We run a chain of restaurants and want a delivery robot that carries dishes on trays from the kitchen to the tables. We own the machines, and our own technicians repair them on site.

1. Quantity: 3,000 a year.
2. Three trays with 10 kg on each. Each must take a 420 × 340 mm serving tray with 180 mm of clear height above it.
3. Our technicians must be able to reset the heights of the upper two trays with hand tools, in steps of no more than 100 mm.
4. Top speed 1.2 m/s. It must run for 10 hours on a charge at an average draw of 60 W, and recharge from a plug within 6 hours.
5. It must turn on the spot in a 700 mm aisle and stand no taller than 1,500 mm. The middle of its touch screen must be 1,000 to 1,300 mm above the floor.
6. With all trays full it must cross 10 mm door sills on dry floors, and climb 5 degree ramps on wet tile.
7. It finds its own way among guests. Our ceilings carry infrared markers that it may use.
8. On an emergency stop or a loss of power it must stop from full speed within 1.5 m on a level floor. Switched off on the level, it must roll freely by hand.
9. No more than 50 kg empty, since two people lift it into a van.
10. A drink spilled on the trays or the base mustn't reach the electronics.
11. A technician must reach the supply and drive electronics from above by undoing no more than ten screws.
12. The maker builds small service machines. It has no welding shop, and assembles by hand with ordinary tools.

The designer's answer:

**What the floor asks of the wheels**

I allow 42 kg for the robot, so it weighs 72 kg with 30 kg of food. A 5 degree ramp then needs 72 × 9.81 × sin 5° = 62 N, and about 13 N more for rolling. The sill is harder. A 75 mm castor needs 0.93 of its own load as a horizontal push to start up a 10 mm step. Grip decides both cases, so the drive wheels must keep a good share of the weight on uneven floors.

**Two driven wheels in the middle, four castors around them**

With the drive axle at the middle of the base, the robot turns about its own centre. The furthest point is the top tray's front corner, 318 mm out, so it turns within 636 mm.

Each wheel is a direct-drive hub motor of 165 mm diameter. An in-line gear motor of 150 mm would not fit in the 117 mm between battery tray and tyre. At 140 rpm the wheel runs at π × 0.165 × 140/60 = 1.2 m/s. Its rated 6.5 N m gives 79 N at the floor, or 158 N for the pair. The peak of 13 N m gives 315 N, which is more than the tyres can hold.

**Keeping the drive wheels pressed down**

The simple suspension is one arm 80 mm long, pivoted ahead of the wheel at axle height. The hub motor's reaction goes into that arm, so rated thrust changes the wheel's load by 79 × 82.5/80 = 81 N, about half of what it carries. I use two level, parallel links instead, 53 mm long and 40 mm apart. They keep the wheel's carrier upright, and while they are level, driving or braking leaves the load alone. With full trays the robot sinks 5.4 mm and the links slope by 5.4/53 = 0.10, so rated thrust changes the load by 79 × 0.10 = 8 N.

The upright spring has 8.4 N/mm. Loaded, it is squeezed 14.9 mm and gives 125 N; with about 31 N of wheel and carrier, each tyre presses with 156 N. Travel is 9 mm each way, between a rubber buffer and the floor of the drive fork.

The castors are sprung too, on arms that lie across the robot, so their lever is the same ahead and in reverse. On each side a 10 mm torsion bar is the hinge of both arms. They sink together under a load, but one against the other meets GJ/(L × 80²) = 37 N/mm. That limits pitching without hardening the ride.

Links, forks, carriers and castor arms are 6061 aluminium, sawn from extrusions and drilled in jigs. The drive links turn on 10 mm pins in plain bushes. With the battery's tray down, the lower pins come out toward the robot's middle, and the skirt stays on; the torsion bars stand in the way of the upper ones, so how technicians change those on site has to be worked out.

**The wheel as a motor**

The stator sits on a fixed C45 shaft, hollow for the leads. The magnets turn in a die-cast shell closed by a die-cast cover, on two 6003 bearings. Their seats are turned after casting, because the air gap is only 0.5 mm.

**Stopping without a holding brake**

On a stop or a loss of supply, relays part the motors from the driver and load them with resistors. This gives 42 N s/m, or 42 × 1.2/42 = 1.2 m/s² for the empty robot, plus rolling drag. Above about 2 m/s² the empty robot would lift castors. After 1.2 to 2.3 seconds another relay shorts the motors. A latching relay opens the phases when the robot stands level and is switched off, so it can be pushed.

**Trays between two leaning uprights**

A single column behind the trays would leave both sides open. But 10 kg on a tray's front edge would put 98 N × 0.5 m = 49 N m into one bracket. With an upright at each side, each bracket of the top tray takes 17 N m. Four corner posts would carry it more easily, but they stand where staff reach in.

The uprights lean back 7.5 degrees. That moves the crossbar about 100 mm aft and leaves more of the top tray open in front of the screen.

Each upright is an extruded aluminium channel between two sawn knees, on a foot bent from 8 mm steel. Bending replaces the welded bracket that this maker can't make. A 120 N shove at 1.2 m, about where the loaded robot would tip sideways, puts up to 55 N m into each foot at its tray slot. There the section modulus is 46 × 8²/6 = 491 mm³, so the stress is 112 MPa, against 355 for the steel. Spring pins locate the joints and screws clamp them.

The channel has seven tray slots, at most 76 mm apart. The foot has one more for the bottom tray. Brackets are die-cast, since 18,000 a year repay a die. Pans are 2.5 mm aluminium, laser-cut and bent, under slip-on silicone mats.

**Screen, sensors and covers**

A bent steel neck and stay form a triangle on the cross beam. They carry the 10.1 inch screen, its middle 1,178 mm up, and a ceiling camera with infrared lamps. A lidar looks out of a slot low in the front, and a depth camera looks up from the deck's edge.

The covers are PC-ABS, injection moulded, because their curves repeat 3,000 times a year. Most walls are 2.5 to 3 mm, and the skirt's is 4.3 mm for knocks. Draft and slides settle their openings.

**Battery, boards and spills**

The battery holds 25.2 V × 30 Ah = 756 Wh, and 756/60 = 12.6 hours. A pack of 25.6 Ah would run for 10.8 hours when new, but fall below 10 once 7% of its capacity is gone. The 42 cells of 5 Ah are 21 mm thick and 70 mm tall. Five abreast take 5 × 21.5 = 108 mm of the case's 112, and nine rows take 194 mm of its 216. It hangs low between the torsion bars. The driver and the power, motion and brake boards stand on the chassis plate under a hatch with a foam seal. The 30 A main fuse is on the power board, because in the pack it could be reached only from below. A 40 A fuse in the pack guards the lead between them. Bent walls, 42 mm high and 112 mm long, stand between driver and boards and the tyres' spray.

**Cables**

Motor leads leave through the shafts and have a loop for the wheel's travel. Cables pass the chassis through grommets with a 22 mm bore. Power climbs the left upright and data the right, inside the channels.

**Assembly and service**

The chassis plate lies on its back while springs, drive units, castors and battery go in. Then it is turned over for the boards, skirt, upper plate and deck. Uprights, beam, covers and head follow, and the trays come last. For service, four screws free the bottom tray and four the hatch.

**Check against the brief**

1. Quantity: the processes suit 3,000 a year. Whether hand assembly keeps up isn't shown; the hours for each robot have to be worked out.
2. Trays: met in size. The smallest inside is 472 × 383 mm. At the standard heights the least clearance is 210 mm, under the top tray's brackets. Pan and bracket strength isn't shown yet: the stresses from 10 kg on the front edge must be calculated, then tested.
3. Heights: met, 76 mm at most.
4. Speed: met, 1.2 m/s. Running time: met, 12.6 hours with a new battery, and at least 10 until 600/(25.2 × 30) = 79% of the capacity is left. Charging takes 30/6.5 = 4.6 hours, plus the taper, to be tested.
5. Size: met, 636 mm turning circle, 1,320 mm tall, screen at 1,178 mm.
6. Ramp: the sloping links take 4 N off each tyre, so wet grip is 2 × 152 × 0.3 = 91 N against 75 N, to be tested. Sill: missed from a standstill. Here they take up to 11 N, so dry grip is 2 × 145 × 0.7 = 203 N, against an estimated 209 N once the castor springs are squeezed. From a standstill against the sill the tyres may therefore slip, and the robot needs a run-up. The push takes 8.6 N m from each motor, above the rated 6.5 but below the peak of 13. It needs 100 mm castors: at 0.75 of their load the push falls to 209 × 0.75/0.93 = 169 N. They stand taller and would swing into the drive forks, so the chassis must rise and the castors move outward; a layout must show that the robot still turns in 700 mm. The sill is the first thing to test.
7. Finding its way: missed at open stairs and on contact with guests, otherwise to be tested. There is no bump or cliff sensor, so open stairs need a barrier. It needs a sensor that sees the floor drop beyond its 1.2 m stopping distance, and a contact edge round the skirt that cuts the motors. The sensor's place and the edge's wiring into both stop channels have to be worked out. The edge only ends a push, and from full speed the robot rolls on for up to 1.2 m. So the controller must hold it to 0.4 m/s within 1.5 m of anything ahead that isn't on its map, a limit that has yet to be programmed and tested. From that speed the loaded robot slows at about (42 × 0.2 + 13)/72 = 0.3 m/s², and rolls on for 0.4²/(2 × 0.3) = 0.27 m.
8. Stopping: an estimated 1.1 to 1.2 m loaded, to be tested. It rolls freely when switched off on the level, but after a blown fuse it stays braked until the supply is back.
9. Mass: met as drawn. The budget is 39 kg and my estimate is nearer 42 kg, against the 50 allowed. The parts still missing must fit into the 8 kg left.
10. Spills: the seal encloses the openings above driver and main boards; to be tested. The depth camera and the light board lie outside it, and how to shield them and their plugs is still open.
11. Access: met with eight screws for driver, main boards and main fuse. The pack's 40 A fuse is still reached from below. It should blow only when the lead itself is shorted; that it outlasts the main fuse is to be tested.
12. No welding: met. Ordinary tools: not shown for the wheels. Their magnets pull the rotor toward the stator, so a guide that screws into the shaft's M6 thread has to be designed and tried.

Two more weak spots must go. With the power lost on a 5 degree ramp, the loaded robot creeps at (62 − 13)/197 = 0.25 m/s, because a holding brake would need room in the hub. Each wheel needs a spring-applied brake outside the hub, of at least 62 × 80/72 × 0.0825/2 = 2.8 N m for a 50 kg robot with full trays, that closes once the shorted motors have slowed it. Its hand release must stay open, so that the robot still rolls freely when switched off, and must bar driving until it is closed again. Where the brake goes has to be worked out, as only 2.5 mm lie between hub and carrier. And when it is empty, a push of about 26 N on the screen lifts castors, or about 17 N just after reversing. That is the price of soft springs under a tall frame. The castors must stand farther out under a longer base, with ballast if need be, all within the 700 mm aisle and 50 kg; how much has to be worked out from the push that topples the empty robot.

**Stairs, slopes and shoves still beat it**

The model below still lacks the 100 mm castors, the drop sensor, the contact edge, the wheel brakes, the longer base and the shields for depth camera and light board. They hold up its release, and so does the speed limit near obstacles.

design.py (build123d, millimetres) builds the pieces and their assembly, and ends with product, the parts list, where each made piece names the folder of its shop programs. Its other words: bodies: what moves as one, the first standing still; joins: how the copies of a body hold; joints: a tree, each at 0 in the pose drawn; flexible: thin and springy; stops: copies that meet at the end of a range; loops: pins that close a linkage; rolls: how it runs on the floor; springs: their two ends; cables: drawn only; order: each copy with the way it comes from, and how far; show: about six seconds of the product at work; along: threaded on before the wire is fixed; carries: the load of its use; yearly: how many are made in a year; spec: the ratings, loads, sizes and flows of such a product; drives: what moves each axis; tools: tool points with their payload. Part 1 of 4:

FILE: design.py
"""Three-tray restaurant delivery robot: two hub motors on sprung parallel links, four sprung castors, a leaning frame and a screen head."""

import functools
import math
from bisect import bisect

from build123d import *


SIDES = (1, -1)
UP, DOWN, FORE, AFT, RIGHT, LEFT = (0, 0, 1), (0, 0, -1), (0, -1, 0), (0, 1, 0), (1, 0, 0), (-1, 0, 0)
CLEAR = {3: 3.4, 3.5: 3.9, 4: 4.5, 5: 5.5, 6: 6.6, 8: 8.2}  # clearance holes by screw size
TAPPED, PILOT = 4, 3  # M4 in the frame, and the cored hole for a 3.5 tapping screw
CLINCH, CLINCH_BODY = {4: 5.4, 5: 6.4}, {4: 7.9, 5: 8.7}  # clinch nuts by thread: the hole, and the body
ON_FLOOR = (Align.CENTER, Align.CENTER, Align.MIN)
HANGING = (Align.CENTER, Align.CENTER, Align.MAX)

# ---- Base covers
WALL, SKIRT_T = 3, 4.3  # the skirt is thicker, for knocks
SEAM = 0.3  # gap between two covers
HEM_Z, DECK_Z, DECK_T = 28, 238, 2.5
PLAN = [(0, 261), (75, 258), (150, 247), (200, 229), (230, 202), (242, 165), (245.5, 100), (246.5, 0)]  # a quarter of the hem
STRETCHES = [(0.095, 0.222, 9), (0.222, 0.318, 13), (0.318, 0.397, 13)]  # along the right side, as parts of the hem's length, and their steps
COVER_LEAN = 0.04  # the walls lean in by this much a millimetre of height
BAND_STEP = 9  # the upper wall stands back from the lower one
# The sloping band, front to rear: y, its lower edge, its upper edge, the skirt's top edge
BAND = [(-218, 80, 103, 158), (-198, 83, 112, 158), (-184, 91, 133, 158), (-168, 120, 164, 168), (-152, 165, 197, 199), (-136, 188, 212, 214), (-118, 194, 216, 218),
        (-76, 193, 215, 217), (-58, 186, 211, 213), (-44, 171, 202, 204), (-20, 145, 176, 178), (0, 130, 155, 157), (18, 127, 148, 150), (40, 127, 148, 150)]
SLOT_Z, SLOT_TOP, SLOT_END, SLOT_RAKE = 134, 158, -186, 30  # the lidar's slot
DISH = (96, 50, 8)  # a shallow recess under the lidar
COVER_SPLIT = -48  # grey in front of it, white behind
RIM = 1.2  # the thin edge round the deck
SCOOP_AT, SCOOP_TILT, SCOOP_W, SCOOP_LOW, SCOOP_R = (0, -232, 221), 30, 98, 15, 3
WINDOW_W, WINDOW_H, WINDOW_T = 70, 21, 2
LIGHT_W, LIGHT_H = 250, 12
PANEL_W, PANEL_H, PANEL_Z, PANEL_Y, PANEL_T = 98, 40, 105, 241, 2.5
VENT_X, VENT_Z, VENT_PITCH, VENT_GRID, VENT_D = -102, 103, 5, (8, 6), 2.6
SKIRT_BOSSES = [(s * x, -176) for s in SIDES for x in (34, 205)]
SKIRT_WELLS = [(s * x, y) for s in SIDES for x, y in ((221, 128), (140, 218))]
FRONT_WELLS = [(s * x, y) for s in SIDES for x, y in ((211, -130), (140, -212))]
REAR_WELLS = [(s * x, y) for s in SIDES for x, y in ((211, 130), (140, 212))]
DECK_LEGS = [(s * 90, y) for s in SIDES for y in (-175, 195)]
DECK_RIBS, DECK_SPINES, RIB_H, RIB_T, RIB_REACH = (-150, 185), (-170, 170), 8, (1.6, 1.1), 190
HATCH, HATCH_WALL, HATCH_Y, HATCH_GAP, HATCH_RIBS = (310, 304, 12), (262, 292, 12), 19, 0.5, (-50, 50)  # the deck's lid under the bottom tray, and the middle of its wall
HATCH_WELLS, DECK_WELLS = ([(s * 143, HATCH_Y + e * y) for s in SIDES for e in SIDES] for y in (79, 122))  # the hatch hides the deck's screws
DECK_LEDGE, DECK_EAR = 3.5, 20  # sunk round the opening, under the hatch's edge
HATCH_TAPE, SQUEEZE = (6, 3), 1 / 3  # the hatch's foam seal, and the share by which foam is squeezed
DECK_NOTCH = [(197.5, -49, 6), (240, -49), (240, 73), (224.5, 73), (224.5, 56), (197.5, 56, 6)]  # round each upright, under its collar
PANEL_HOLES = [(30, 12.2), (0, 16.2), (-30, 19.2)]  # charge socket, stop button, power button
PANEL_SCREWS, PANEL_END, PANEL_TONGUE, TONGUE_TAPER = [(s * 15.5, 196) for s in SIDES], 188, 76, 0.5
COLLAR_Y, COLLAR_H = 4.5, 14
WELL_D, WELL_WALL = 10, 2  # a sunk screw seat, inside at its floor

# ---- Chassis
PLATE_T, CHASSIS_Z, UPPER_Z = 3, 125, 210  # undersides
CHASSIS_TOP, UPPER_TOP = CHASSIS_Z + PLATE_T, UPPER_Z + PLATE_T
GUARD_X, GUARD_L, GUARD_TOP = 175, 112, 170  # a splash wall between each tyre and the boards
RELIEF_X, RELIEF_D = 166, 12  # the wheel's load passes the wall's ends, so their bend reliefs are wide and round
RELIEF_Y = GUARD_L / 2 + RELIEF_D
CHASSIS_EDGE = [(130, -228, 30), (190, -212, 30), (214, -186, 20), (224, -150, 20), (224, -86, 4), (172, -86, 6), (172, -RELIEF_Y, 1), (RELIEF_X, -RELIEF_Y), (RELIEF_X, RELIEF_Y), (172, RELIEF_Y, 1), (172, 86, 6), (228, 86, 4), (228, 160, 40), (212, 200, 30), (150, 228, 20), (116, 228, 4)]
CHASSIS_WINDOWS = [(110, 70, 10, 0, -73), (48, 50, 10, 0, -190), *((44, 24, 8, s * 140, 116) for s in SIDES)]  # none lies under a board
UPPER_EDGE = [(84, -226, 6), (150, -223, 30), (190, -208, 30), (213, -184, 30), (221, -140, 30), (224, -60, 30), (224, 60, 30), (221, 140, 30), (213, 184, 30), (190, 208, 30), (150, 223, 30), (60, 230, 30)]
UPPER_WINDOWS = [(252, 92, 16, 0, -76), (240, 126, 16, 0, 97), *(w for s in SIDES for w in ((60, 40, 10, s * 140, -160), (44, 44, 10, s * 174, 168), (52, 34, 10, s * 52, -160)))]  # the first two lie under the hatch
ACCESS_D = 10  # a screwdriver's way through a plate
POST_D, POST_L, POST_THREAD, POST_PILOT = 12, UPPER_Z - CHASSIS_TOP, 13, 16
FOOT_POSTS = [(187, y) for y in (-102, 102)]
POSTS = [(s * x, y) for s in SIDES for x, y in FOOT_POSTS] + [(0, -140), (0, 178)]
SENSOR_T, HANGER_L = 1.5, 50
SENSOR_TOP = UPPER_Z - HANGER_L
SENSOR_EDGE = [(22, -241, 1), (74, -239, 100), (146, -228.5, 100), (192, -212.5, 50), (214, -191, 30), (219, -170, 3)]
HANGERS = [(s * x, -190) for s in SIDES for x in (66, 178)]
LIDAR_Y, LIDAR_D, LIDAR_BODY, LIDAR_EARS = -220, 42, (46, 42, 24), 58
CAMERA, CAMERA_GAP, CAMERA_EARS, CAMERA_EAR_V, CAMERA_PORT = (90, 25, 25), 4.5, 101, -6, 10
BATTERY, BATTERY_Z, TRAY_T, TRAY_FLANGE, TRAY_STOP = (112, 216, 82), 39, 2, 134, (80, 20)  # lengthwise, between the torsion bars
BATTERY_SCREWS, BATTERY_PADS = [(s * 46, e * 124) for s in SIDES for e in SIDES], (-25, 75)
BATTERY_PORTS, BATTERY_PORT_Z = {"battery": (1, 90), "fuse": (1, 55), "battery data": (-1, 90)}, 80  # the side, and the place along it
DRIVER, DRIVER_Y, DRIVER_HOLES = (130, 90, 30), -73, (140, 72)
DRIVER_PLUGS, DRIVER_ROW = {"left phases": -52, "left sensors": -36, "bus": -14, "supply": 10, "right sensors": 36, "right phases": 52}, 32
GROMMET_D, GROMMET_BORE, RISER_D, RISER_BORE, RISER_SLOT, STEM_HOLE = 25, 22, 12, 10, 6, 16  # plugs pass the chassis's grommets; the risers are laid in from the edge
GROMMETS = {"right motor": (110, 50), "left motor": (-110, 50), **{name: (s * 100, y) for name, (s, y) in BATTERY_PORTS.items() if name != "fuse"}, "panel": (24, 172), "button": (-24, 172)}
RISERS = {"power": (-213, 18), "data": (213, 18), "depth": (213, -12)}  # where cables leave for the uprights

# ---- Boards: size, middle, and where their plugs stand on them
BOARD_T, BOARD_EDGE, BOARD_R, BOARD_HOLE, STANDOFF_L, STANDOFF_D = 1.6, 5, 3, 3.2, 12, 4.2
BOARD_Z = CHASSIS_Z + STANDOFF_L
POWER_BOARD, POWER_Y = (150, 90), 42
MAIN_FUSE, FUSE_SIZE = (30, 6), (20, 8, 22)  # under the upper plate's rear window, clear of the leads
POWER_PLUGS = {"battery": (60, 20), "drive": (54, -28), "charge": (42, 36), "stop": (-2, 36), "head": (-66, 2), "logic": (-46, 36), "right brake": (35, -39), "left brake": (16, -39)}
BRAKE_BOARD, BRAKE_X, BRAKE_Y = (44, 140), 100, -43
BRAKE_PLUGS = {"driver": (0, -53), "motor": (0, 58), "coils": (-6, 42)}
PEG_D, PEG_SPANS = 3, {"driver": 21.7, "motor": 16}  # the pegs of the Mega-Fit headers, 6 and 4 ways
MOTION_BOARD, MOTION_Y = (100, 56), 130
MOTION_PLUGS = {"logic": (-25, -21), "bus": (-3, -21), "lidar": (18, -21), "head": (42, 0), "battery data": (-43, 0), "button": (-28, 21), "light": (-6, 21)}
LIGHT_BOARD, LIGHT_Z, LIGHT_Y, LIGHT_HOLES, LIGHT_TAB, LIGHT_PLUG = (210, 16), 156, 218, 180, 20, -73

# ---- Running gear
WHEEL_D, WHEEL_W, TRACK, CROWN_R, WHEEL_RPM = 165, 45, 400, 9, 140  # 1.2 m/s
AXLE_Z = WHEEL_D / 2
RIM_D, RIM_Z, END_T, HUB_D, HUB_RIBS = 136, (-18, 21), 3, 42, 6
MAGNET_D, MAGNET_W, MAGNET_T, MAGNETS, AIR_GAP = 127, 25, 3, 30, 0.5
STATOR_D, STATOR_W, YOKE_D, TOOTH_W, SLOTS = 113, 22, 78, 5, 27
BEARING, INNER_RING = (17, 35, 10), 22.8  # 6003-2RS
BEARING_Z, LIP_D, SEAT_D, END_FLOAT = (-27, 15), 28, BEARING[1] - 0.015, 0.15
JOURNAL_D, CLAMP_D, STATOR_PRESS, GLUE_GAP = BEARING[0] + 0.01, BEARING[0] - 0.1, 0.04, 0.1
SLIDE_D, GUIDE_THREAD, HUB_CAP = BEARING[0] - 0.015, (6, 10), 4
CODE_RING, CODE_SEAT, CODE_LAND = (42, 60, 3), 60.04, 1
COVER_PCD, COVER_SCREWS, COVER_T, SCREW_RIB = 134, 6, 3, 8
SHAFT_END, SHAFT_BORE, SHAFT_FLAT, COLLAR_D, STATOR_SEAT, STATOR_HUB, LEAD_Z, LEAD_D = -70, 9, 6.5, 22, 20, (-4, 14.5), -9, 8
SLEEVE_BORE, PHASE_D, PHASE_CLIP = 6.5, 2.4, 25
KEY = (6, 14, 3.5)  # DIN 6885 A 6 x 6 x 14, depth in the shaft
ENCODER_Z, ENCODER_SCREWS = -9, [(-22, 14), (22, 14)]
ARM_X, SADDLE_W, EYE_W, EYE_D = 147, 32, 42.4, 19
PIVOT_Z, PIN_D, PIN_PLAY, BUSH_D, BUSH_L, LEAD_IN = 104, 10, 0.03, 12, (10, 5), 0.4
PIN_HEAD, PIN_FLOAT, PIN_TIP, GROOVE, CIRCLIP = (14, 2), 0.2, 2, (9.6, 1.1), (1, 1.8, 3.3)  # the circlip's thickness, width and lugs
CROSS_PIN, PUNCH_D = (4, 18), 5.5
FORK_GAP, FORK_LUG, FORK_WEB, FORK_L, FORK_DROP = 45, 5, 9.5, 36, 11
FORK_SCREWS = [(s * 15, e * 9) for s in SIDES for e in SIDES]
# Two level arms, one above and one below the axle, keep each wheel's carrier upright, so driving and braking leave the wheel's load as it is
LINK_X, LINK_L, LINK_RISE, CARRIER_PIN, CARRIER_LUG, WHEEL_TRAVEL = 141, 53, 20, 27, 11, 9
DRIVE_FORK_L, DRIVE_FORK_TAPER, DRIVE_FORK_WEB, DRIVE_FORK_FLOOR, DOWEL, DOWEL_SPAN = 40, 10, 8, 4, (4, 12), 39  # its length is at the axle's height
DRIVE_FORK_SCREWS = [(s * 12, e * 14) for s in SIDES for e in SIDES]
CASTOR_SWING, BUFFER, BUFFER_X = 5.5, (10, 8.4, 3), 123
CLAMP_SCREWS, CLAMP_H, CLAMP_GAP, CLAMP_PLAY, PAD_L = [(s * 9.5, e * 17.5) for s in SIDES for e in SIDES], 23.2, 0.5, 0.35, 48
SPRING_D, SPRING_TOP, SPRING_POCKET = 19, 142, 19.5  # all six springs
SPRING_Z, SPRING_WIRE, SPRING_FREE, SPRING_COILS = 104, 2.2, 47.5, 6  # 8.4 N/mm: 111 N under each drive wheel empty (53% under both), 156 N loaded (44%)
CASTOR_Y, CASTOR_D, CASTOR_W, CASTOR_H, CASTOR_TRAIL, CASTOR_STEM = 165, 75, 25, 100, 30, 10
CASTOR_HINGE, CASTOR_TAIL, CASTOR_BAR = 80, 30, 10  # from the swivel in to the hinge and out to the spring: the lever is the same ahead and in reverse
CASTOR_NOSE, CASTOR_RIB, STEP_R = -4.5, 6, 1
COIL_Z, COIL_WIRE, COIL_FREE, COIL_COILS = 105, 1.8, 46, 5  # 4.2 N/mm: a castor gives from 56 N, and meets its buffer at 117 N; 30 kg sink the robot 5.4 mm
SPRING_L, COIL_L = SPRING_TOP - SPRING_Z, SPRING_TOP - COIL_Z
CUP_WALL, CUP_HOLE, CUP_FLANGE = 2, 25, 30

# ---- Frame, in its own coordinates: x across, y aft from the uprights' front face, z up along them
LEAN = 7.5
FRAME = Pos(0, -44, 267) * Rot(-LEAN, 0, 0)
DEPTH, SHELL_T, SKIN_T, EDGE_R = 102, 2.5, 3, 10
MID = DEPTH / 2
NARROW, WIDE, ACROSS = 198, 214, 30  # inner faces, and the uprights' thickness
LEG_TOP, SKIN_TOP, ROOF, BELLY, SHELL_SPLIT = 753, 780, 862, 770, 12
INNER = [(NARROW, -70), (NARROW, 127, 22), (WIDE, 154, 22), (WIDE, 650, 22), (NARROW, 686, 22), (NARROW, 800)]
OUTER = [(NARROW + ACROSS, -70), (NARROW + ACROSS, 116, 22), (WIDE + ACROSS, 146, 22), (WIDE + ACROSS, 658, 22), (NARROW + ACROSS, 691, 22), (NARROW + ACROSS, 800)]
SHOULDER = [(NARROW + ACROSS, LEG_TOP - 20), (NARROW + ACROSS, 801, 30), (127, ROOF, 24)]
MIRROR_W = 403  # the uprights are alike above and below this
HOLE_SPAN, HEAD_HOLE, SKIN_HEAD, BOSS_HOLE = 48, 9.2, 7.3, 9  # the frame's screw heads and the covers' bosses have room for the mouldings' scatter
KNEE_T, KNEE_W, KNEE = 9, 72, (596, 654, 690, 738)
CORE_W, CORE_WEB, CORE_FLANGE, CORE_H, CORE_TOP = 78, 5, 2.5, 22, 644
CORE_ROWS, LEG_ROWS, SKIN_ROWS = (606, 634), (708, 730), (588, 708)
FRAME_PIN, PIN_REACH, FOOT_PINS = (5, 12), 7, [(182, s * 80) for s in SIDES]
FOOT_T, FOOT_BOLTS, FOOT_SLOT_RISE = 8, [(x, s * 26) for x in (174, 156) for s in SIDES], 1
FOOT_SOLE = [(198, 60, 5), (198, 112, 5), (177, 112, 5), (146, 36, 8)]  # round the post, and back to the bolts
FOOT_BEND, BEAM_BEND, FOOT_HEEL = 26, 12.5, 48  # outside radii, and half the straight edge at the foot's bend
STRAP_X = NARROW + SHELL_T + FOOT_T  # where feet and beam meet the knees
BEAM_T, BEAM_W, BEAM_TOP, BEAM_TAB, BEAM_REAR, BEAM_KNEE, BEAM_FLAT = 5, 62, 838, 10, DEPTH - 12, 795, 125
CLIP_W, CLIP_RISE = (176, 630), 5  # cable clips on the knees: their heights, and the cable's above the knee
FRONT_TAB, REAR_TAB = ([(s * x, 818) for s in SIDES] for x in (34, 62))  # screws of the crossbar's shells
CAP_WELLS, NECK_W = [(s * 66, 26) for s in SIDES], 100
NECK_SCREWS, STAY_SCREWS = [(s * 32, 27.5) for s in SIDES], [(s * 16, 44) for s in SIDES]
LIPS = ((15, 100), (165, 640), (705, 745))  # locate each outer cover in its inner one
BAR_RIBS, BAR_RIB_H, BAR_GRIP, CAP_LIP = (148, 178), 20, 6, (136, 196, 5)
NAME_PANEL = [(88, 812, 4), (62, 848, 4)]
PORT = (220, 0, 6)  # x, height and diameter of the port in each upright's foot, which a black plug closes

# ---- Trays: height of the pan's top, middle along y, length, width
TRAYS = [(299, 4, 480, 397), (551, -8, 500, 428), (800, -18, 500, 428)]
PAN_T, MAT_T, TRAY_R, RAIL_END = 2.5, 2, 62, 62
SUPPORT_W, SUPPORT_REACH, SUPPORT_H, SUPPORT_T = 64, 52, 34, 3
TONGUE, TONGUE_DROP = (24, 4), 17  # goes into a slot of the upright
SUPPORT_SCREWS = [(0, 8.5), (-16, -8), (16, -8)]  # about the slot
SPARE_SLOTS = (198, 316, 387, 458, 568)
SHELF_REACH, SHELF_RIB, SUPPORT_HOLE = 32, (39, 5.8, 5.3), 4.3
PAN_SLOT, WAFER, MAT_POCKET = (7.5, CLEAR[4]), (10, 0.9, 8), (14, 1)
LIMITER = (5, 6.6)  # steel sleeves in the inner covers, so that a support is clamped metal on metal
RAIL_H, RIM_H, LIP_H, HEM_H = 14, 5, 12, 10
TILE, GROOVE_TIPS, GROOVE_W, GROOVE_LEG, GROOVE_BOW, GROOVE_MARGIN = (143, 148), range(14, 70, 11), 2, (22, 66), 3, 12

# ---- Head, in its own coordinates: x across, y into the screen, z up from its lower edge
HEAD_TILT = 15
HEAD = Pos(0, -10, 1052.5) * Rot(-HEAD_TILT, 0, 0)
HEAD_W, HEAD_H, HEAD_D, HEAD_R, HEAD_T = 188, 277, 55, 38, 2.8
HEAD_PLATE = [(HEAD_W, -1), (HEAD_W, 232), (58, 232, 4), (58, 264, 6)]
GLASS_RIM, GLASS_GAP, GLASS_TAPE = 1.1, 0.6, (3, 1.5)  # a foam frame behind the glass
GLASS_T, SCREEN, SCREEN_Z, LENS_AT = 1.75, (136, 217), 130, (50, 258)  # 10.1 inch, 1200 x 1920
GLASS_LEDGE = GLASS_T + GLASS_TAPE[1] * (1 - SQUEEZE)
DISPLAY_BACK, DISPLAY_SCREWS, DISPLAY_WELL = 7, [(s * 65, z) for s in SIDES for z in (36, 224)], (6.5, 1.8)  # bore and wall
CRADLE, CRADLE_BACK, SWELL_R = [(119, 87), (88, -5, 43)], 58, 16
NECK_Y, NECK_T = 63, 3
NECK_BOSSES = [(s * 34, z) for s in SIDES for z in (112, 192)]
COMPUTER, COMPUTER_Z, COMPUTER_Y = (112, 128), 164, 38
SIDE_GRILLE, CHIN_GRILLE = (30, 178, 66), (24, 110)  # depth, height and length; depth and length
SPEAKER, SPEAKER_X, SPEAKER_EARS = (20, 32, 68), 79, 80
BACK_D, HUMP_TOP, HUMP_Y, HUMP_W, HUMP_FALL = 73, 1275, 215, 65, 0.03  # the top's height at its rear edge
BACK_SCREWS, BACK_WELL, STAY_Y, BACK_BUTTON = [(s * 50, 1148) for s in SIDES], 14, 125, (1146, 24)
NECK_WINDOW, NECK_VENT = (46, 22, 5, 0, 112), (44, 56, 10, 0, 168)
STAY_END, STAY_GAP, STAY_TIES = 146, (34, 1166), [(s * 38, 139) for s in SIDES]  # its flange under the neck's shelf, and the cables' way through it
STAY_EAR, SHELF_END, SHELF_TIP = (8, 20), 174, 40  # the ears for the back's screws, and the camera's shelf
SHELF_Z, EYE_Y, EYE_GLASS, EYE_X, EYE_BODY, EYE_HOOD = 1246, 150, 16, (-20, 0, 20), (56, 22, 10), (14, 27.5)  # the ceiling camera between its two lamps
MIC_Y, MIC_RING, MIC_BAND, MIC_TAPE, MIC_PORTS = 184, 38, 9, 1, (2, 3, 1)  # the sound's way through lid, gasket and board


# ---- Helpers for outlines and skins

def tan(degrees):
    return math.tan(math.radians(degrees))


def outline(points, plane=Plane.XY):
    """A face through points (u, v) or (u, v, corner radius)."""
    corners = []
    for k, p in enumerate(points):
        a, b, c = (Vector(q[0], q[1]) for q in (points[k - 1], p, points[(k + 1) % len(points)]))
        back, on = (a - b).normalized(), (c - b).normalized()
        half = math.acos(max(-1, min(1, back.dot(on)))) / 2
        if len(p) > 2 and p[2] > 0:
            reach = p[2] / math.tan(half)
            corners.append((b + back * reach, b + (back + on).normalized() * (p[2] / math.sin(half) - p[2]), b + on * reach))
        else:
            corners.append((b,))
    edges = []
    for here, ahead in zip(corners, corners[1:] + corners[:1]):
        if len(here) == 3:
            edges.append(Edge.make_three_point_arc(*(plane.from_local_coords(p) for p in here)))
        if (ahead[0] - here[-1]).length > 1e-6:
            edges.append(Edge.make_line(plane.from_local_coords(here[-1]), plane.from_local_coords(ahead[0])))
    return Face(Wire(edges))


def shifted(points, by, closed=False):
    """The line through points, moved to its right."""
    moved = []
    for k, p in enumerate(points):
        legs = [(points[k - 1], p)] * (closed or k > 0) + [(p, points[(k + 1) % len(points)])] * (closed or k < len(points) - 1)
        a, b = (Vector(q[1] - o[1], o[0] - q[0]).normalized() for o, q in (legs[0], legs[-1]))
        step = (a + b) * (by / (1 + a.dot(b)))
        radius = [max(p[2] + by * math.copysign(1, a.cross(b).Z), 0.4)] if len(p) > 2 else []
        moved.append((p[0] + step.X, p[1] + step.Y, *radius))
    return moved


def both_sides(points):
    """A right half, followed by its mirror image."""
    return [*points, *((-p[0], *p[1:]) for p in reversed(points))]


def strip(points, thickness):
    """The section of a bent sheet: a line, and the same a thickness to its right."""
    return [*points, *reversed(shifted(points, thickness))]


def profile_on(axis, at, points):
    """A sketch square to x (points are y, z), y (x, z) or z (x, y)."""
    return outline(points, {"x": Plane.YZ.offset(at), "y": Plane.XZ.offset(-at), "z": Plane.XY.offset(at)}[axis])


def prism(points, axis, start, end):
    """A sketch drawn out along an axis, as a tool body."""
    return Solid.extrude(profile_on(axis, start, points), Vector(*((end - start) * (axis == a) for a in "xyz")))


def block(x0, x1, y0, y1, z0, z1):
    return Solid.make_box(abs(x1 - x0), abs(y1 - y0), abs(z1 - z0), Plane((min(x0, x1), min(y0, y1), min(z0, z1))))


def rod(start, way, d, length, end_d=None):
    """A cylinder or cone from start."""
    plane = Plane(start, z_dir=way)
    return Solid.make_cone(d / 2, end_d / 2, length, plane) if end_d else Solid.make_cylinder(d / 2, length, plane)


def bores(spots, d, z0, z1):
    """Upright holes or pins at points (x, y)."""
    return [rod((x, y, z0), UP, d, z1 - z0) for x, y in spots]


def round_about(d, count, start=0):
    return [(d / 2 * math.cos(a), d / 2 * math.sin(a)) for k in range(count) for a in [math.radians(start + 360 * k / count)]]


def crossing(a, b, c, d):
    """Where the line through a and b meets that through c and d."""
    one, two = Vector(*b) - Vector(*a), Vector(*d) - Vector(*c)
    return tuple(Vector(*a) + one * ((Vector(*c) - Vector(*a)).cross(two).Z / one.cross(two).Z))[:2]


def pad(w, h, r=0, u=0, v=0):
    """The corners of a rounded rectangle."""
    return [(u + a * w / 2, v + b * h / 2, r) for a, b in ((1, -1), (1, 1), (-1, 1), (-1, -1))]


def between(*faces):
    return Solid.make_loft([f.outer_wire() for f in faces], ruled=True)


def spun(points):
    """A section (radius, z) turned about z."""
    return Solid.revolve(outline(points, Plane.XZ), 360, Axis.Z)


def facing(at, way):
    """The place of a screw or nut whose top points that way."""
    return Plane(at, z_dir=way).location


def upright(spots, z, way=UP):
    return [facing((x, y, z), way) for x, y in spots]


def point(place, *at):
    return tuple((place * Pos(*at)).position)


def turned(place, *way):
    return tuple(Vector(point(place, *way)) - place.position)


def plane_of(place, plane):
    return Plane(place * plane.location)


def band(y, column):
    """A height of the band at y, on a curve that never overshoots its rows."""
    ys, zs = [row[0] for row in BAND], [row[column] for row in BAND]
    y = min(max(y, ys[0]), ys[-1])
    rates = [(b - a) / (q - p) for a, b, p, q in zip(zs, zs[1:], ys, ys[1:])]
    slopes = [0, *(2 * a * b / (a + b) if a * b > 0 else 0 for a, b in zip(rates, rates[1:])), 0]
    k = min(bisect(ys, y), len(ys) - 1) - 1
    h = ys[k + 1] - ys[k]
    t = (y - ys[k]) / h
    return (1 + 2 * t) * (1 - t) ** 2 * zs[k] + t * (1 - t) ** 2 * h * slopes[k] + t * t * (3 - 2 * t) * zs[k + 1] + t * t * (t - 1) * h * slopes[k + 1]


@functools.cache
def stations():
    """The hem in stretches, each a row of points with the way inward; they lie closer where the band climbs."""
    half = Edge.make_spline([Vector(x, y) for x, y in [*PLAN, *((x, -y) for x, y in PLAN[-2::-1])]], [RIGHT, LEFT], scale=False)

    def station(u):
        side, along = (1, u % 1) if u % 1 <= 0.5 else (-1, -u % 1)
        at, inward = half.position_at(2 * along), half.tangent_at(2 * along).cross(Vector(UP))
        return Vector(side * at.X, at.Y), Vector(side * inward.X, inward.Y)
    right = [[a + (b - a) * k / n for k in range(n + 1)] for a, b, n in STRETCHES]
    rows = [[-STRETCHES[0][0] * (1 - k / 4) for k in range(9)], *right, [STRETCHES[-1][1] + (0.5 - STRETCHES[-1][1]) * k / 4 for k in range(9)], *([1 - u for u in row[::-1]] for row in right[::-1])]
    return [[[station(v) for v in (u - 1e-4, u, u + 1e-4)] for u in row] for row in rows]


def ring(inset, z, column=None):
    """A line round the base: inset from the lower wall, at z, or z above a column of the band."""
    def place(at, inward):
        high = z + (band(at.Y, column) if column else 0)
        return at + inward * (inset + COVER_LEAN * (high - HEM_Z)) + Vector(0, 0, high)
    edges = []
    for row in stations():
        step = (row[1][1][0] - row[0][1][0]).length / (row[0][2][0] - row[0][0][0]).length
        ways = [(place(*row[k][2]) - place(*row[k][0])) * step for k in (0, -1)]
        edges.append(Edge.make_spline([place(*s[1]) for s in row], ways, parameters=list(range(len(row))), scale=False))
    return edges


def skin(*rings, hollow=False):
    """The solid that rings enclose: capped at the first and last, or, if hollow, led back to the first."""
    faces = [Face.make_surface_from_curves(p, q) for a, b in zip(rings, rings[1:] + rings[:1] * hollow) for p, q in zip(a, b)]
    return Solid(Shell(faces + [Face(Wire(r)) for r in (rings[0], rings[-1]) if not hollow])).fix()


def skirt_rings(inset, start=HEM_Z):
    """The hem and both edges of the band, inset into the wall."""
    return ring(inset, start), ring(inset, -inset / 4, 1), ring(BAND_STEP + inset, -inset / 4, 2)


def upper_body(inset, z0, z1):
    return skin(ring(BAND_STEP + inset, z0), ring(BAND_STEP + inset, z1))


def well(x, y, floor, top, outside):
    """A sunk screw seat with 2 degrees of draft: its outside, or the room for the screw's head and shank."""
    grow = 2 * tan(2) * (top - floor)
    if outside:
        return rod((x, y, floor), UP, WELL_D + 2 * WELL_WALL, top - floor, WELL_D + 2 * WELL_WALL + grow)
    return rod((x, y, floor + WELL_WALL), UP, WELL_D, top - floor, WELL_D + grow).fuse(rod((x, y, floor - 1), UP, CLEAR[4], 4))


# ---- Base covers

SKIRT_TOP, DECK_SEAT = BAND[-1][3], DECK_Z - DECK_T - 0.2
SCOOP = Plane(SCOOP_AT, x_dir=(1, 0, 0), z_dir=(0, -1, tan(SCOOP_TILT)))


def slot_room(drop=0):
    """What lies above the slot's floor and before its raked rear wall."""
    edge = shifted([(-300, SLOT_Z), (SLOT_END, SLOT_Z, 3), (SLOT_END + 60 * tan(SLOT_RAKE), SLOT_Z + 60)], drop)
    return prism([*edge, (-300, edge[-1][1])], "x", -300, 300)


def lug(x, y, z0, z1):
    """A tongue from a screw seat to the nearest wall."""
    turn = 90 if abs(y) > 200 else 0
    tongue = outline([(-11, -11, 10), (45, -16), (45, 16), (-11, 11, 10)], Plane.XY.offset(z0))
    return Pos(x, y) * Rot(0, 0, math.copysign(turn, y) if turn else 90 - math.copysign(90, x)) * Solid.extrude(tongue, (0, 0, z1 - z0))


def skirt_openings():
    """What the slide at the rear forms: the switch panel's opening and the vent holes."""
    mouth = between(outline(pad(PANEL_W + 0.3, PANEL_H + 0.3, 7, 0, PANEL_Z), Plane.XZ.offset(-250)), outline(pad(PANEL_W + 0.7, PANEL_H + 0.7, 7.2, 0, PANEL_Z), Plane.XZ.offset(-263)))
    across, high = VENT_GRID
    spots = [(VENT_X + (i - (across - 1) / 2) * VENT_PITCH, VENT_Z + (j - (high - 1) / 2) * VENT_PITCH) for i in range(across) for j in range(high)]
    return [mouth, *(rod((x, 246 + (x - VENT_X) / 8, z), AFT, VENT_D, 11) for x, z in spots)]


@functools.cache
def skirt_shell():
    half_way = skin(*skirt_rings(SKIRT_T / 2), ring(BAND_STEP + SKIRT_T / 2, 230))
    ledge, crest = SKIRT_TOP - SEAM, SLOT_END + (SLOT_TOP - SLOT_Z) * tan(SLOT_RAKE) + 1
    with BuildPart() as skirt:
        add(skin(*skirt_rings(0), ring(BAND_STEP, 0, 3), ring(BAND_STEP + SKIRT_T, 0, 3), *skirt_rings(SKIRT_T)[::-1], hollow=True))
        add((slot_room(WALL) & prism([(-300, 0), (crest - 5, 0), (crest, SLOT_TOP - 0.5), (-300, SLOT_TOP - 0.5)], "x", -300, 300)) & half_way)  # the slot's floor and rear wall
        add(slot_room(), mode=Mode.SUBTRACT)
        with BuildSketch(Plane.XY.offset(SLOT_Z)), Locations((0, LIDAR_Y + 3)):
            RectangleRounded(*DISH)
        extrude(amount=1, both=True, mode=Mode.SUBTRACT)
        add([rod((x, y, CHASSIS_TOP), UP, 7.6, 28, 8.4) - slot_room(WALL / 2) for x, y in SKIRT_BOSSES])
        with Locations(*upright(SKIRT_BOSSES, CHASSIS_TOP)):
            Cone(PILOT / 2, PILOT / 2 - 0.15, 18, align=ON_FLOOR, mode=Mode.SUBTRACT)
        add([lug(x, y, ledge - WALL, ledge) & half_way for x, y in SKIRT_WELLS])
        add([well(x, y, CHASSIS_TOP, ledge - 1, True) for x, y in SKIRT_WELLS])
        add([well(x, y, CHASSIS_TOP, ledge, False) for x, y in SKIRT_WELLS], mode=Mode.SUBTRACT)
    return skirt.part


def make_skirt():
    with BuildPart() as skirt:
        add(skirt_shell())
        add(skirt_openings(), mode=Mode.SUBTRACT)
    return skirt.part


@functools.cache
def upper_wall():
    """The wall above the skirt, with a rebate for the deck."""
    return skin(ring(BAND_STEP, SEAM, 3), ring(BAND_STEP, DECK_Z), ring(BAND_STEP + RIM, DECK_Z), ring(BAND_STEP + RIM + 0.2, DECK_SEAT),
                ring(BAND_STEP + WALL, DECK_SEAT), ring(BAND_STEP + WALL, SEAM, 3), hollow=True)


def cover_seats(wells):
    """Lugs under the deck's edge, with wells that stand on the upper plate: the solids, and their rooms."""
    top, half_way = DECK_Z - DECK_T - 0.7, upper_body(WALL / 2, 200, 240)
    solids = [lug(x, y, top - 2.6, top) & half_way for x, y in wells] + [well(x, y, UPPER_TOP, top - 1, True) for x, y in wells]
    return solids, [well(x, y, UPPER_TOP, top, False) for x, y in wells]


def scoop(grow=0):
    """The hollow in which the depth camera looks up."""
    floor = [(SCOOP_W / 2 - 4, -SCOOP_LOW, 9), (SCOOP_W / 2 + 14, 50)]
    mouth = [(SCOOP_W / 2 + 16, -SCOOP_LOW - 3, 12), (SCOOP_W / 2 + 46, 50)]
    return between(*(outline(shifted(both_sides(p), grow * 1.2, True), SCOOP.offset(z)) for p, z in ((floor, -grow), (mouth, 30))))


def camera_opening():
    """Formed by a slide that draws forward."""
    face = outline(pad(WINDOW_W + 0.3, WINDOW_H + 0.3, WINDOW_H / 2 + 0.15), SCOOP)
    return Solid.extrude(face.moved(Pos(0, 4.5, 0)), (0, -8, 0))


@functools.cache
def front_shell():
    seats, rooms = cover_seats(FRONT_WELLS)
    with BuildPart() as cover:
        add(upper_wall() & block(-300, 300, -300, COVER_SPLIT - SEAM, 0, 300))
        add(scoop(WALL - 0.4) & upper_body(RIM / 2, 170, DECK_SEAT + 0.1))
        add(scoop(), mode=Mode.SUBTRACT)
        under_skin = upper_body(0.05, SLOT_TOP, DECK_Z + 1)
        fillet([e for e in cover.edges(Select.NEW) if e.center().Z < DECK_SEAT and not under_skin.is_inside(e.position_at(0.5))], SCOOP_R)
        add(seats)
        add(rooms, mode=Mode.SUBTRACT)
    return cover.part


def make_front_cover():
    with BuildPart() as cover:
        add(front_shell())
        add(camera_opening(), mode=Mode.SUBTRACT)
    return cover.part


def make_camera_window():
    """Bonded into the scoop's opening."""
    face = outline(pad(WINDOW_W, WINDOW_H, WINDOW_H / 2), SCOOP.offset(-0.2))
    with BuildPart() as window:
        extrude(face.moved(Pos(0, 0, 0.17)), WINDOW_T, AFT)
    return window.part


def light_notch(grow=0):
    top = SKIRT_TOP + LIGHT_H
    return prism(shifted(both_sides([(LIGHT_W / 2 + 3, SKIRT_TOP - 6), (LIGHT_W / 2 - 6, top, 3)]), grow, True), "y", 200, 300)


def make_rear_cover():
    seats, rooms = cover_seats(REAR_WELLS)
    with BuildPart() as cover:
        add(upper_wall() & block(-300, 300, COVER_SPLIT, 300, 0, 300))
        add(light_notch(), mode=Mode.SUBTRACT)
        add(seats)
        add(rooms, mode=Mode.SUBTRACT)
    return cover.part


def make_light_diffuser():
    low, high = SKIRT_TOP + SEAM, SKIRT_TOP + LIGHT_H + 2
    with BuildPart() as diffuser:
        add(skin(ring(BAND_STEP, low), ring(BAND_STEP, high), ring(BAND_STEP + WALL - 0.4, high), ring(BAND_STEP + WALL + 0.5, low), hollow=True))
        add(light_notch(-0.05), mode=Mode.INTERSECT)
    return diffuser.part


DECK_UNDER = DECK_Z - DECK_T


def deck_rib(at, high):
    root, tip = RIB_T
    return [(at - root / 2, DECK_UNDER + 1), (at - tip / 2, DECK_UNDER - high), (at + tip / 2, DECK_UNDER - high), (at + root / 2, DECK_UNDER + 1)]


def hatch_line(size, z, grow=0):
    return profile_on("z", z, shifted(pad(*size, 0, HATCH_Y), grow, True))


def make_deck():
    """Notched round the uprights, and open for the hatch. What seeps past its edges runs off the upper plate, outside the hatch's seal."""
    with BuildPart() as deck:
        add(upper_body(RIM + 0.5, DECK_UNDER, DECK_Z))
        add(scoop(0.1), mode=Mode.SUBTRACT)
        extrude([profile_on("z", DECK_Z, [(s * x, *rest) for x, *rest in DECK_NOTCH]) for s in SIDES], DECK_T, DOWN, mode=Mode.SUBTRACT)
        extrude(hatch_line(HATCH, DECK_UNDER, HATCH_GAP + DECK_T), DECK_T + 0.2, DOWN)
        extrude(hatch_line(HATCH, DECK_Z, HATCH_GAP), DECK_Z - DECK_SEAT, DOWN, mode=Mode.SUBTRACT)
        extrude(hatch_line(HATCH, DECK_SEAT, -DECK_LEDGE), DECK_T, DOWN, mode=Mode.SUBTRACT)
        extrude([profile_on("z", DECK_SEAT, pad(DECK_EAR + 4, DECK_EAR, 3, x + math.copysign(2, x), y)) for x, y in DECK_WELLS], DECK_T, DOWN)
        extrude([profile_on("x", -RIB_REACH, deck_rib(y, RIB_H)) for y in DECK_RIBS], 2 * RIB_REACH, RIGHT)
        extrude([profile_on("y", 0, deck_rib(x, RIB_H - 0.5)) for x in DECK_SPINES], RIB_REACH + 5, AFT, both=True)
        with Locations(*upright(DECK_LEGS, UPPER_TOP)):
            Cone(5.2, 5.4, DECK_UNDER - UPPER_TOP + 1, align=ON_FLOOR)
            Cone(4.1, 3.9, DECK_UNDER - UPPER_TOP, align=ON_FLOOR, mode=Mode.SUBTRACT)
        add([well(x, y, UPPER_TOP, DECK_SEAT - 1, True) for x, y in DECK_WELLS])
        add([well(x, y, UPPER_TOP, DECK_SEAT, False) for x, y in DECK_WELLS], mode=Mode.SUBTRACT)
    return deck.part


def make_hatch():
    """Roofs the boards and the driver; with it off, a hand reaches their plugs, fuses and screws. Its wall presses a seal on the upper plate"""
    seal, (wide, long, _) = UPPER_TOP + HATCH_TAPE[1] * (1 - SQUEEZE), HATCH_WALL
    with BuildPart() as hatch:
        extrude(hatch_line(HATCH, DECK_UNDER), DECK_T, UP)
        add(between(hatch_line(HATCH_WALL, seal, 0.8), hatch_line(HATCH_WALL, DECK_UNDER, 1)) - between(hatch_line(HATCH_WALL, seal, -0.8), hatch_line(HATCH_WALL, DECK_UNDER, -1)))
        extrude([profile_on("x", 0, deck_rib(HATCH_Y + y, RIB_H)) for y in HATCH_RIBS], wide / 2, RIGHT, both=True)
        extrude([profile_on("y", HATCH_Y, deck_rib(x, RIB_H - 0.5)) for x in HATCH_RIBS], long / 2, AFT, both=True)
        add([well(x, y, UPPER_TOP, DECK_Z - 1, True) for x, y in HATCH_WELLS])
        add([well(x, y, UPPER_TOP, DECK_Z, False) for x, y in HATCH_WELLS], mode=Mode.SUBTRACT)
    return hatch.part


def make_hatch_seal():
    """Foam tape, laid round the upper plate's large windows and butted"""
    wide, thick = HATCH_TAPE
    with BuildPart() as seal:
        extrude(hatch_line(HATCH_WALL, 0, wide / 2), thick, UP)
        extrude(hatch_line(HATCH_WALL, 0, -wide / 2), thick, UP, mode=Mode.SUBTRACT)
    return seal.part


def panel_tub(inset, y0, y1):
    """The switch panel's cup, which opens aft with a degree of draft."""
    draft = tan(1) * (y1 - y0)
    return between(*(outline(shifted(pad(PANEL_W, PANEL_H, 7, 0, PANEL_Z), -inset - d, True), Plane.XZ.offset(-y)) for y, d in ((y0, draft), (y1, 0))))


def make_switch_panel():
    """A cup from which the stop button stands out by more than its stroke, with a tongue that is screwed up to the chassis."""
    tongue = [(PANEL_Y - 1, CHASSIS_Z), (PANEL_END, CHASSIS_Z), (PANEL_END, CHASSIS_Z - PANEL_T), (PANEL_Y - 1, CHASSIS_Z - PANEL_T - TONGUE_TAPER)]
    with BuildPart() as panel:
        add(panel_tub(0, PANEL_Y - PANEL_T, 262))
        add(skin(ring(-0.2, 60), ring(-0.2, 140)), mode=Mode.INTERSECT)
        add(panel_tub(PANEL_T - 0.5, PANEL_Y, 262), mode=Mode.SUBTRACT)
        extrude(profile_on("x", 0, tongue), PANEL_TONGUE / 2, RIGHT, both=True)
        for x, d in PANEL_HOLES:
            with Locations(facing((x, PANEL_Y, PANEL_Z), AFT)):
                Hole(d / 2, 2 * PANEL_T)
        with Locations(*upright(PANEL_SCREWS, CHASSIS_Z)):
            Hole(CLEAR[4] / 2, 2 * PANEL_T)
    return panel.part

def collar_body(steps):
    """The flare at an upright's foot, open to the outside; x counts from the upright's inner face."""
    return between(*(outline(pad(120 + 2 * out, DEPTH + 3 + 2 * out, EDGE_R + out, 60), Plane.XY.offset(z)) for out, z in steps))


def make_foot_collar():
    with BuildPart() as collar:
        add(collar_body([(17, 0), (16.8, 2.5), (9, 4.5), (4, 8.5), (2.2, COLLAR_H)]))
        split(bisect_by=Plane.YZ.offset(ACROSS - SKIN_T - SEAM), keep=Keep.BOTTOM)
        add(collar_body([(15, -1), (14, 0.6), (7.5, 2.3), (2, 6.5), (0.5, 10), (0.3, COLLAR_H + 1)]), mode=Mode.SUBTRACT)
    return collar.part

# ---- Frame

TO_FRAME = FRAME.inverse()
HEAD_IN_FRAME = TO_FRAME * HEAD
CORE_X, THROUGH_UPRIGHT = WIDE + SHELL_T, 36


def paired(rows):
    """Heights of the upper knee, and the same at the lower one."""
    return [*rows, *(2 * MIRROR_W - w for w in rows)]


def face_at(w):
    """The upright's inner face at a height."""
    return WIDE if abs(w - MIRROR_W) < 250 else NARROW


def on_upright(z):
    """The point of the uprights' middle line at a height above the floor."""
    rise = (z - point(FRAME, 0, MID, 0)[2]) / math.cos(math.radians(LEAN))
    return point(FRAME, 0, MID, rise)[1], rise


SUPPORT_W_AT = [on_upright(z - PAN_T - TONGUE_DROP)[1] for z, *_ in TRAYS]
SUPPORT_Y = [on_upright(z - PAN_T - TONGUE_DROP)[0] for z, *_ in TRAYS]
CORE_SLOTS = sorted([*SPARE_SLOTS, *SUPPORT_W_AT[1:]])
KNEE_SCREWS = [(MID + s * HOLE_SPAN / 2, w) for w in paired(CORE_ROWS) for s in SIDES]
LEG_SCREWS = [(MID + s * HOLE_SPAN / 2, w) for w in paired(LEG_ROWS) for s in SIDES]
SKIN_SCREWS = [(MID, w) for w in paired(SKIN_ROWS)]
KNEE_PINS, LEG_PINS = ([(MID + s * HOLE_SPAN / 2, w) for w in paired([sum(rows) / 2]) for s in SIDES] for rows in (CORE_ROWS, LEG_ROWS))
TRAY_SLOTS = [*CORE_SLOTS, SUPPORT_W_AT[0]]
ABOVE_DECK = TO_FRAME * block(-300, 300, -300, 600, DECK_Z + 0.2, 1400)


def slot_screws(w):
    """The three holes round a tray slot, which lies level."""
    place = Pos(MID, w) * Rot(0, 0, LEAN)
    return [point(place, a, b, 0)[:2] for a, b in SUPPORT_SCREWS]


LIMITERS = [p for w in TRAY_SLOTS for p in slot_screws(w)]


def across(spots, place=Location()):
    """Holes through the right upright's inner wall and frame, at points (y, z)."""
    return [place * facing((NARROW - 1, v, w), LEFT) for v, w in spots]


def tray_slot(w, rise=0):
    level, high = Plane.YZ.offset(NARROW - 1) * Pos(MID, w) * Rot(0, 0, LEAN), TONGUE[1] + 1 + rise
    return outline(pad(TONGUE[0] + 1 + rise, high, high / 2, 0, rise / 2), Plane(level))


def upright_body(inset, out):
    """The right upright from its inner face outward, with a degree of draft on front and rear."""
    slope = tan(1)
    wedge = [(190, inset + 54 * slope), (260, inset - 16 * slope), (260, DEPTH - inset + 16 * slope), (190, DEPTH - inset - 54 * slope)]
    with BuildPart() as body:
        extrude(profile_on("y", -5, [*shifted(INNER, inset), (258, INNER[-1][1]), (258, INNER[0][1])]), DEPTH + 10, AFT)
        extrude(profile_on("z", -100, wedge), 1000, UP, mode=Mode.INTERSECT)
        fillet([e for e in body.edges() if e.center().X < 230 and abs(e.tangent_at(0.5).Z) > 0.5], EDGE_R - inset)
        if out is not None:
            add(outside_upright(out), mode=Mode.SUBTRACT)
    return body.part


def outside_upright(inset):
    return prism([*shifted(OUTER, -inset), (400, OUTER[-1][1] + 50), (400, OUTER[0][1] - 50)], "y", -200, 300)


@functools.cache
def inner_cover():
    with BuildPart() as cover:
        add(upright_body(0, SKIN_T + 0.1))
        add(upright_body(SHELL_T, None), mode=Mode.SUBTRACT)
        add(ABOVE_DECK & block(0, 300, -50, 150, -100, LEG_TOP - SEAM), mode=Mode.INTERSECT)
        with Locations(facing((NARROW + SHELL_T, *SKIN_SCREWS[1]), RIGHT)):  # a boss that reaches the beam's leg
            Cone(4, 3.9, FOOT_T - BEAM_T, align=ON_FLOOR)
        for spots, d in ((KNEE_SCREWS + LEG_SCREWS, HEAD_HOLE), (LIMITERS, LIMITER[1])):
            with Locations(*across(spots)):
                Hole(d / 2, THROUGH_UPRIGHT)
        with Locations(*(facing((face_at(w), v, w), LEFT) for v, w in SKIN_SCREWS)):  # the heads lie flush, so a support seats over them
            CounterSinkHole(CLEAR[3.5] / 2, SKIN_HEAD / 2, FOOT_T + SHELL_T, 90)
        extrude([tray_slot(w) for w in TRAY_SLOTS], THROUGH_UPRIGHT, RIGHT, mode=Mode.SUBTRACT)
    return cover.part


def make_right_inner_cover():
    x, w, d = PORT
    with BuildPart() as cover:
        add(inner_cover())
        with Locations(facing((x, 0, w), FORE)):
            Hole(d / 2, 6)
    return cover.part


def make_left_inner_cover():
    with BuildPart() as cover:
        add(make_right_inner_cover())
        mirror(about=Plane.YZ, mode=Mode.REPLACE)
    return cover.part


def make_right_outer_cover():
    floor = point(TO_FRAME, 0, 60, DECK_Z)[2]
    heel = [(DEPTH - 3, floor - 5), (DEPTH + 16, floor - 5), (DEPTH + 16, floor + 3), (DEPTH - 0.2, floor + 1, 12), (DEPTH - 0.2, floor + 22), (DEPTH - 3, floor + 22)]
    with BuildPart() as cover:
        extrude(profile_on("y", 0, strip(OUTER, -SKIN_T)), DEPTH, AFT)
        fillet([e for e in cover.edges() if abs(e.tangent_at(0.5).Z) > 0.5 and outside_upright(1).is_inside(e.position_at(0.5))], 2)
        extrude(profile_on("x", NARROW + ACROSS, heel), SKIN_T, LEFT)  # sweeps aft at the foot
        for v, way in ((SHELL_T + 0.6, 1), (DEPTH - SHELL_T - 0.6, -1)):
            for w0, w1 in LIPS:
                root = face_at(w0) + ACROSS - SKIN_T
                extrude(profile_on("z", w0, [(root + 1, v), (root - 3, v + way * 0.15), (root - 3, v + way * 1.5), (root + 1, v + way * 1.7)]), w1 - w0, UP)
        add(ABOVE_DECK & block(0, 300, -50, 150, -100, SKIN_TOP - SEAM), mode=Mode.INTERSECT)
        for v, w in SKIN_SCREWS:  # bosses that stand on core, foot and beam
            seat = CORE_X + CORE_WEB if face_at(w) == WIDE else STRAP_X
            high = face_at(w) + ACROSS - SKIN_T - seat
            with Locations(facing((seat, v, w), RIGHT)):
                Cone(3.4, 3.65, high + 1, align=ON_FLOOR)
                Cone(PILOT / 2, PILOT / 2 - 0.2, high + 0.8, align=ON_FLOOR, mode=Mode.SUBTRACT)
    return cover.part


def make_left_outer_cover():
    with BuildPart() as cover:
        add(make_right_outer_cover())
        mirror(about=Plane.YZ, mode=Mode.REPLACE)
    return cover.part


def roof_line(inset):
    return shifted(both_sides(SHOULDER), -inset)


def under_roof(inset):
    return prism(roof_line(inset), "y", -100, 200)


def arch_body(inset, rear):
    """A half of the crossbar, from its seam to its face; it runs on past the roof and the legs' ends."""
    def section(v, draft, rise):
        leg = NARROW + draft - 0.3 * inset * rear  # the rear half's wall is thinner where it passes the beam's legs
        under = [(leg, LEG_TOP - 12), (leg, 773 + draft, 14), (121, 785 + rise, 40), (80, BELLY + rise, 60)]
        line = shifted(both_sides(under), inset)
        return outline([*line, (-260, line[-1][1]), (-260, 900), (260, 900), (260, line[0][1])], Plane.XZ.offset(-v))
    v = DEPTH - inset if rear else inset
    start = SHELL_SPLIT + (-1 if rear else 1) * (inset > 0)
    with BuildPart() as body:
        loft([section(start, 0, 0), section(v, 0.8, 6) if rear else section(v, 0.2, 0.2)], ruled=True)
        edges = [e for e in body.edges() if abs(e.center().Y - v) < 0.01 and abs(e.center().X) < 205 and e.center().Z < 850]
        fillet(edges, EDGE_R - inset - 2)
    return body.part


def cradle_face(inset, depth):
    """The outline of the head's cradle, on a plane parallel to the screen."""
    (x1, z1), (x0, z0, r) = CRADLE
    points = both_sides([(x0, z0, r), (x1 + (x1 - x0) / 4, z1 + (z1 - z0) / 4)])
    return outline(shifted(points, -inset, True), plane_of(HEAD_IN_FRAME, Plane.XZ.offset(-depth)))


def cradle_swell(inset):
    """The crossbar's front swells forward to carry the cradle."""
    root = both_sides([(122, BELLY + 0.7, 60), (134, 890)])
    return between(cradle_face(inset + 0.2, CRADLE_BACK + inset), outline(shifted(root, -inset * 0.8, True), Plane.XZ.offset(-7 - inset)))


BAR_CLIP = block(-300, 300, -100, 200, LEG_TOP, 900)
BEAM_ARCH = both_sides([(STRAP_X, KNEE[2] + 8), (STRAP_X, BEAM_KNEE, BEAM_BEND), (BEAM_FLAT, BEAM_TOP, BEAM_BEND)])


def bar_ribs(root, way):
    """Ribs that stand on a shell's face at root; a slot in each takes the beam's edge."""
    edge, (thick, thin) = MID - way * BEAM_W / 2, RIB_T
    slot = prism(strip(shifted(BEAM_ARCH, 0.15), -BEAM_T - 0.3), "y", edge - way * 0.1, MID)
    spots = [(s * x, crossing((STRAP_X, BEAM_KNEE), (BEAM_FLAT, BEAM_TOP), (x, 0), (x, 1))[1] - BEAM_T / 2) for s in SIDES for x in BAR_RIBS]
    return [between(profile_on("y", root, pad(thick, BAR_RIB_H, 0, x, w)), profile_on("y", edge + way * BAR_GRIP, pad(thin, BAR_RIB_H - 1, 0, x, w))) - slot for x, w in spots]


def make_crossbar_front():
    with BuildPart() as shell:
        add(arch_body(0, False))
        add(cradle_swell(0))
        fillet(shell.edges(Select.NEW), SWELL_R)
        add([arch_body(SHELL_T, False), cradle_swell(SHELL_T)], mode=Mode.SUBTRACT)
        add(under_roof(SKIN_T + 0.1) & BAR_CLIP, mode=Mode.INTERSECT)
        with Locations(*(facing((x, BEAM_TAB, w), FORE) for x, w in FRONT_TAB)):  # wells under the cradle
            Cone(6.5, 7, 14.3, align=ON_FLOOR)
            Hole(CLEAR[4] / 2, WELL_WALL + 1)
            with Locations((0, 0, WELL_WALL)):
                Cone(4.5, 5.2, 20, align=ON_FLOOR, mode=Mode.SUBTRACT)
        add(bar_ribs(SHELL_T - 1, 1))
    return shell.part


def make_crossbar_rear():
    with BuildPart() as shell:
        add(arch_body(0, True))
        add(arch_body(SHELL_T, True), mode=Mode.SUBTRACT)
        add(under_roof(SKIN_T + 0.1) & BAR_CLIP, mode=Mode.INTERSECT)
        extrude(profile_on("y", DEPTH, both_sides(NAME_PANEL)), 0.5, AFT, both=True, mode=Mode.SUBTRACT)
        with Locations(*(facing((x, BEAM_REAR, w), AFT) for x, w in REAR_TAB)):
            Cone(3.5, 3.65, DEPTH - BEAM_REAR - 1.5, align=ON_FLOOR)
            Cone(PILOT / 2 - 0.05, PILOT / 2 - 0.15, DEPTH - BEAM_REAR - 2.2, align=ON_FLOOR, mode=Mode.SUBTRACT)
        add(bar_ribs(DEPTH - SHELL_T + 1, -1))
    return shell.part


def make_crossbar_cap():
    with BuildPart() as cap:
        extrude(profile_on("y", 0, strip(both_sides(SHOULDER), -SKIN_T)), DEPTH, AFT)
        fillet([e for e in cap.edges() if abs(e.tangent_at(0.5).Y) < 0.5 and e.center().Z > 750 and not under_roof(1).is_inside(e.position_at(0.5))], 2)
        split(bisect_by=Plane.XY.offset(SKIN_TOP))
        with BuildSketch(Plane.XY.offset(ROOF)), Locations((0, 25)):  # the neck comes through, under the head
            RectangleRounded(NECK_W + 3, 72, 4)
        extrude(amount=2 * SKIN_T, both=True, mode=Mode.SUBTRACT)
        (*ends, deep), slope = CAP_LIP, [p[:2] for p in roof_line(SKIN_T)[1:3]]
        roots = [crossing(*slope, (x, 0), (x, 1)) for x in ends]
        add([between(*(profile_on("x", s * x, [(v, w + 1), (v + way * 0.1, w - deep), (v + way * 1.5, w - deep), (v + way * 1.6, w + 1)]) for x, w in roots))
             for s in SIDES for v, way in ((SHELL_T + 0.15, 1), (DEPTH - SHELL_T - 0.15, -1))])
        add([well(x, v, BEAM_TOP, ROOF - 1, True) for x, v in CAP_WELLS])
        add([well(x, v, BEAM_TOP, ROOF, False) for x, v in CAP_WELLS], mode=Mode.SUBTRACT)
    return cap.part


def make_head_cradle():
    """A white apron behind the head's chin, with a lip that grows toward the bottom."""
    lip, forward = [(44, -12), (HEAD_D, 95), (20, 95), (20, -12)], Pos(0, -18, 0)
    with BuildPart() as cradle:
        loft([cradle_face(0, CRADLE_BACK - 0.05), forward * cradle_face(0.3, CRADLE_BACK - 0.05)], ruled=True)
        loft([cradle_face(SKIN_T + 0.3, HEAD_D + 0.4), forward * cradle_face(SKIN_T, HEAD_D + 0.4)], ruled=True, mode=Mode.SUBTRACT)
        extrude(HEAD_IN_FRAME * profile_on("x", 0, lip), HEAD_W, RIGHT, both=True, mode=Mode.SUBTRACT)
        add(under_roof(0.1), mode=Mode.INTERSECT)
        with Locations(*(facing((x, BEAM_TAB, w), AFT) for x, w in FRONT_TAB)):  # behind the head: the front shell comes off with the cradle on it
            Hole(ACCESS_D / 2, HEAD_D)
    return cradle.part


# ---- Head

def head_outline(inset, depth, rise=0):
    return outline(pad(HEAD_W - 2 * inset, HEAD_H + rise - 2 * inset, HEAD_R - inset, 0, (HEAD_H + rise) / 2), Plane.XZ.offset(-depth))


def head_tub(inset, d0, d1, rise=lambda d: 0):
    """The head narrows aft by a degree; rise lifts its top at each depth."""
    return between(*(head_outline(inset + d * tan(1), d, rise(d)) for d in (d0, d1)))


def level_tub(inset, d0, d1):
    """The same with a top that lies level when the head leans back."""
    return head_tub(inset, d0, d1, lambda d: (d - inset) * tan(HEAD_TILT))


def grille(plane, length):
    """Nested racetrack slots, held by four diagonal webs; the plane's x runs along the grille."""
    reach = length / 2 - 16
    with BuildSketch() as slots:
        for r in (16, 12, 8, 4):
            SlotCenterToCenter(2 * reach, 2 * r)
            SlotCenterToCenter(2 * reach, 2 * r - 4, mode=Mode.SUBTRACT)
        for a in SIDES:
            for b in SIDES:
                with Locations(Location((a * (reach - 1), 0, 0), (0, 0, 90 - a * 90 + a * b * 62))):
                    Rectangle(20, 1.8, align=(Align.MIN, Align.CENTER), mode=Mode.SUBTRACT)
    return [Solid.extrude(plane * f, plane.z_dir * 6) for f in slots.faces()]


def head_grilles():
    """Each on a slide: right, left, chin."""
    depth, high, length = SIDE_GRILLE
    sides = [grille(Plane((s * (HEAD_W / 2 - 4.5), depth, high), x_dir=UP, z_dir=(s, 0, 0)), length) for s in SIDES]
    return [*sides, grille(Plane((0, CHIN_GRILLE[0], 4.5), x_dir=(1, 0, 0), z_dir=DOWN), CHIN_GRILLE[1])]


HEAD_FLOOR = HEAD_D - HEAD_T
COMPUTER_SCREWS = [(s * (COMPUTER[0] / 2 - 4), COMPUTER_Z + e * (COMPUTER[1] / 2 - 4)) for s in SIDES for e in SIDES]
SPEAKER_SCREWS = [(s * SPEAKER_X, SIDE_GRILLE[1] + e * SPEAKER_EARS / 2) for s in SIDES for e in SIDES]
SPEAKER_SEAT, BOSS_DEEP = 43, 11
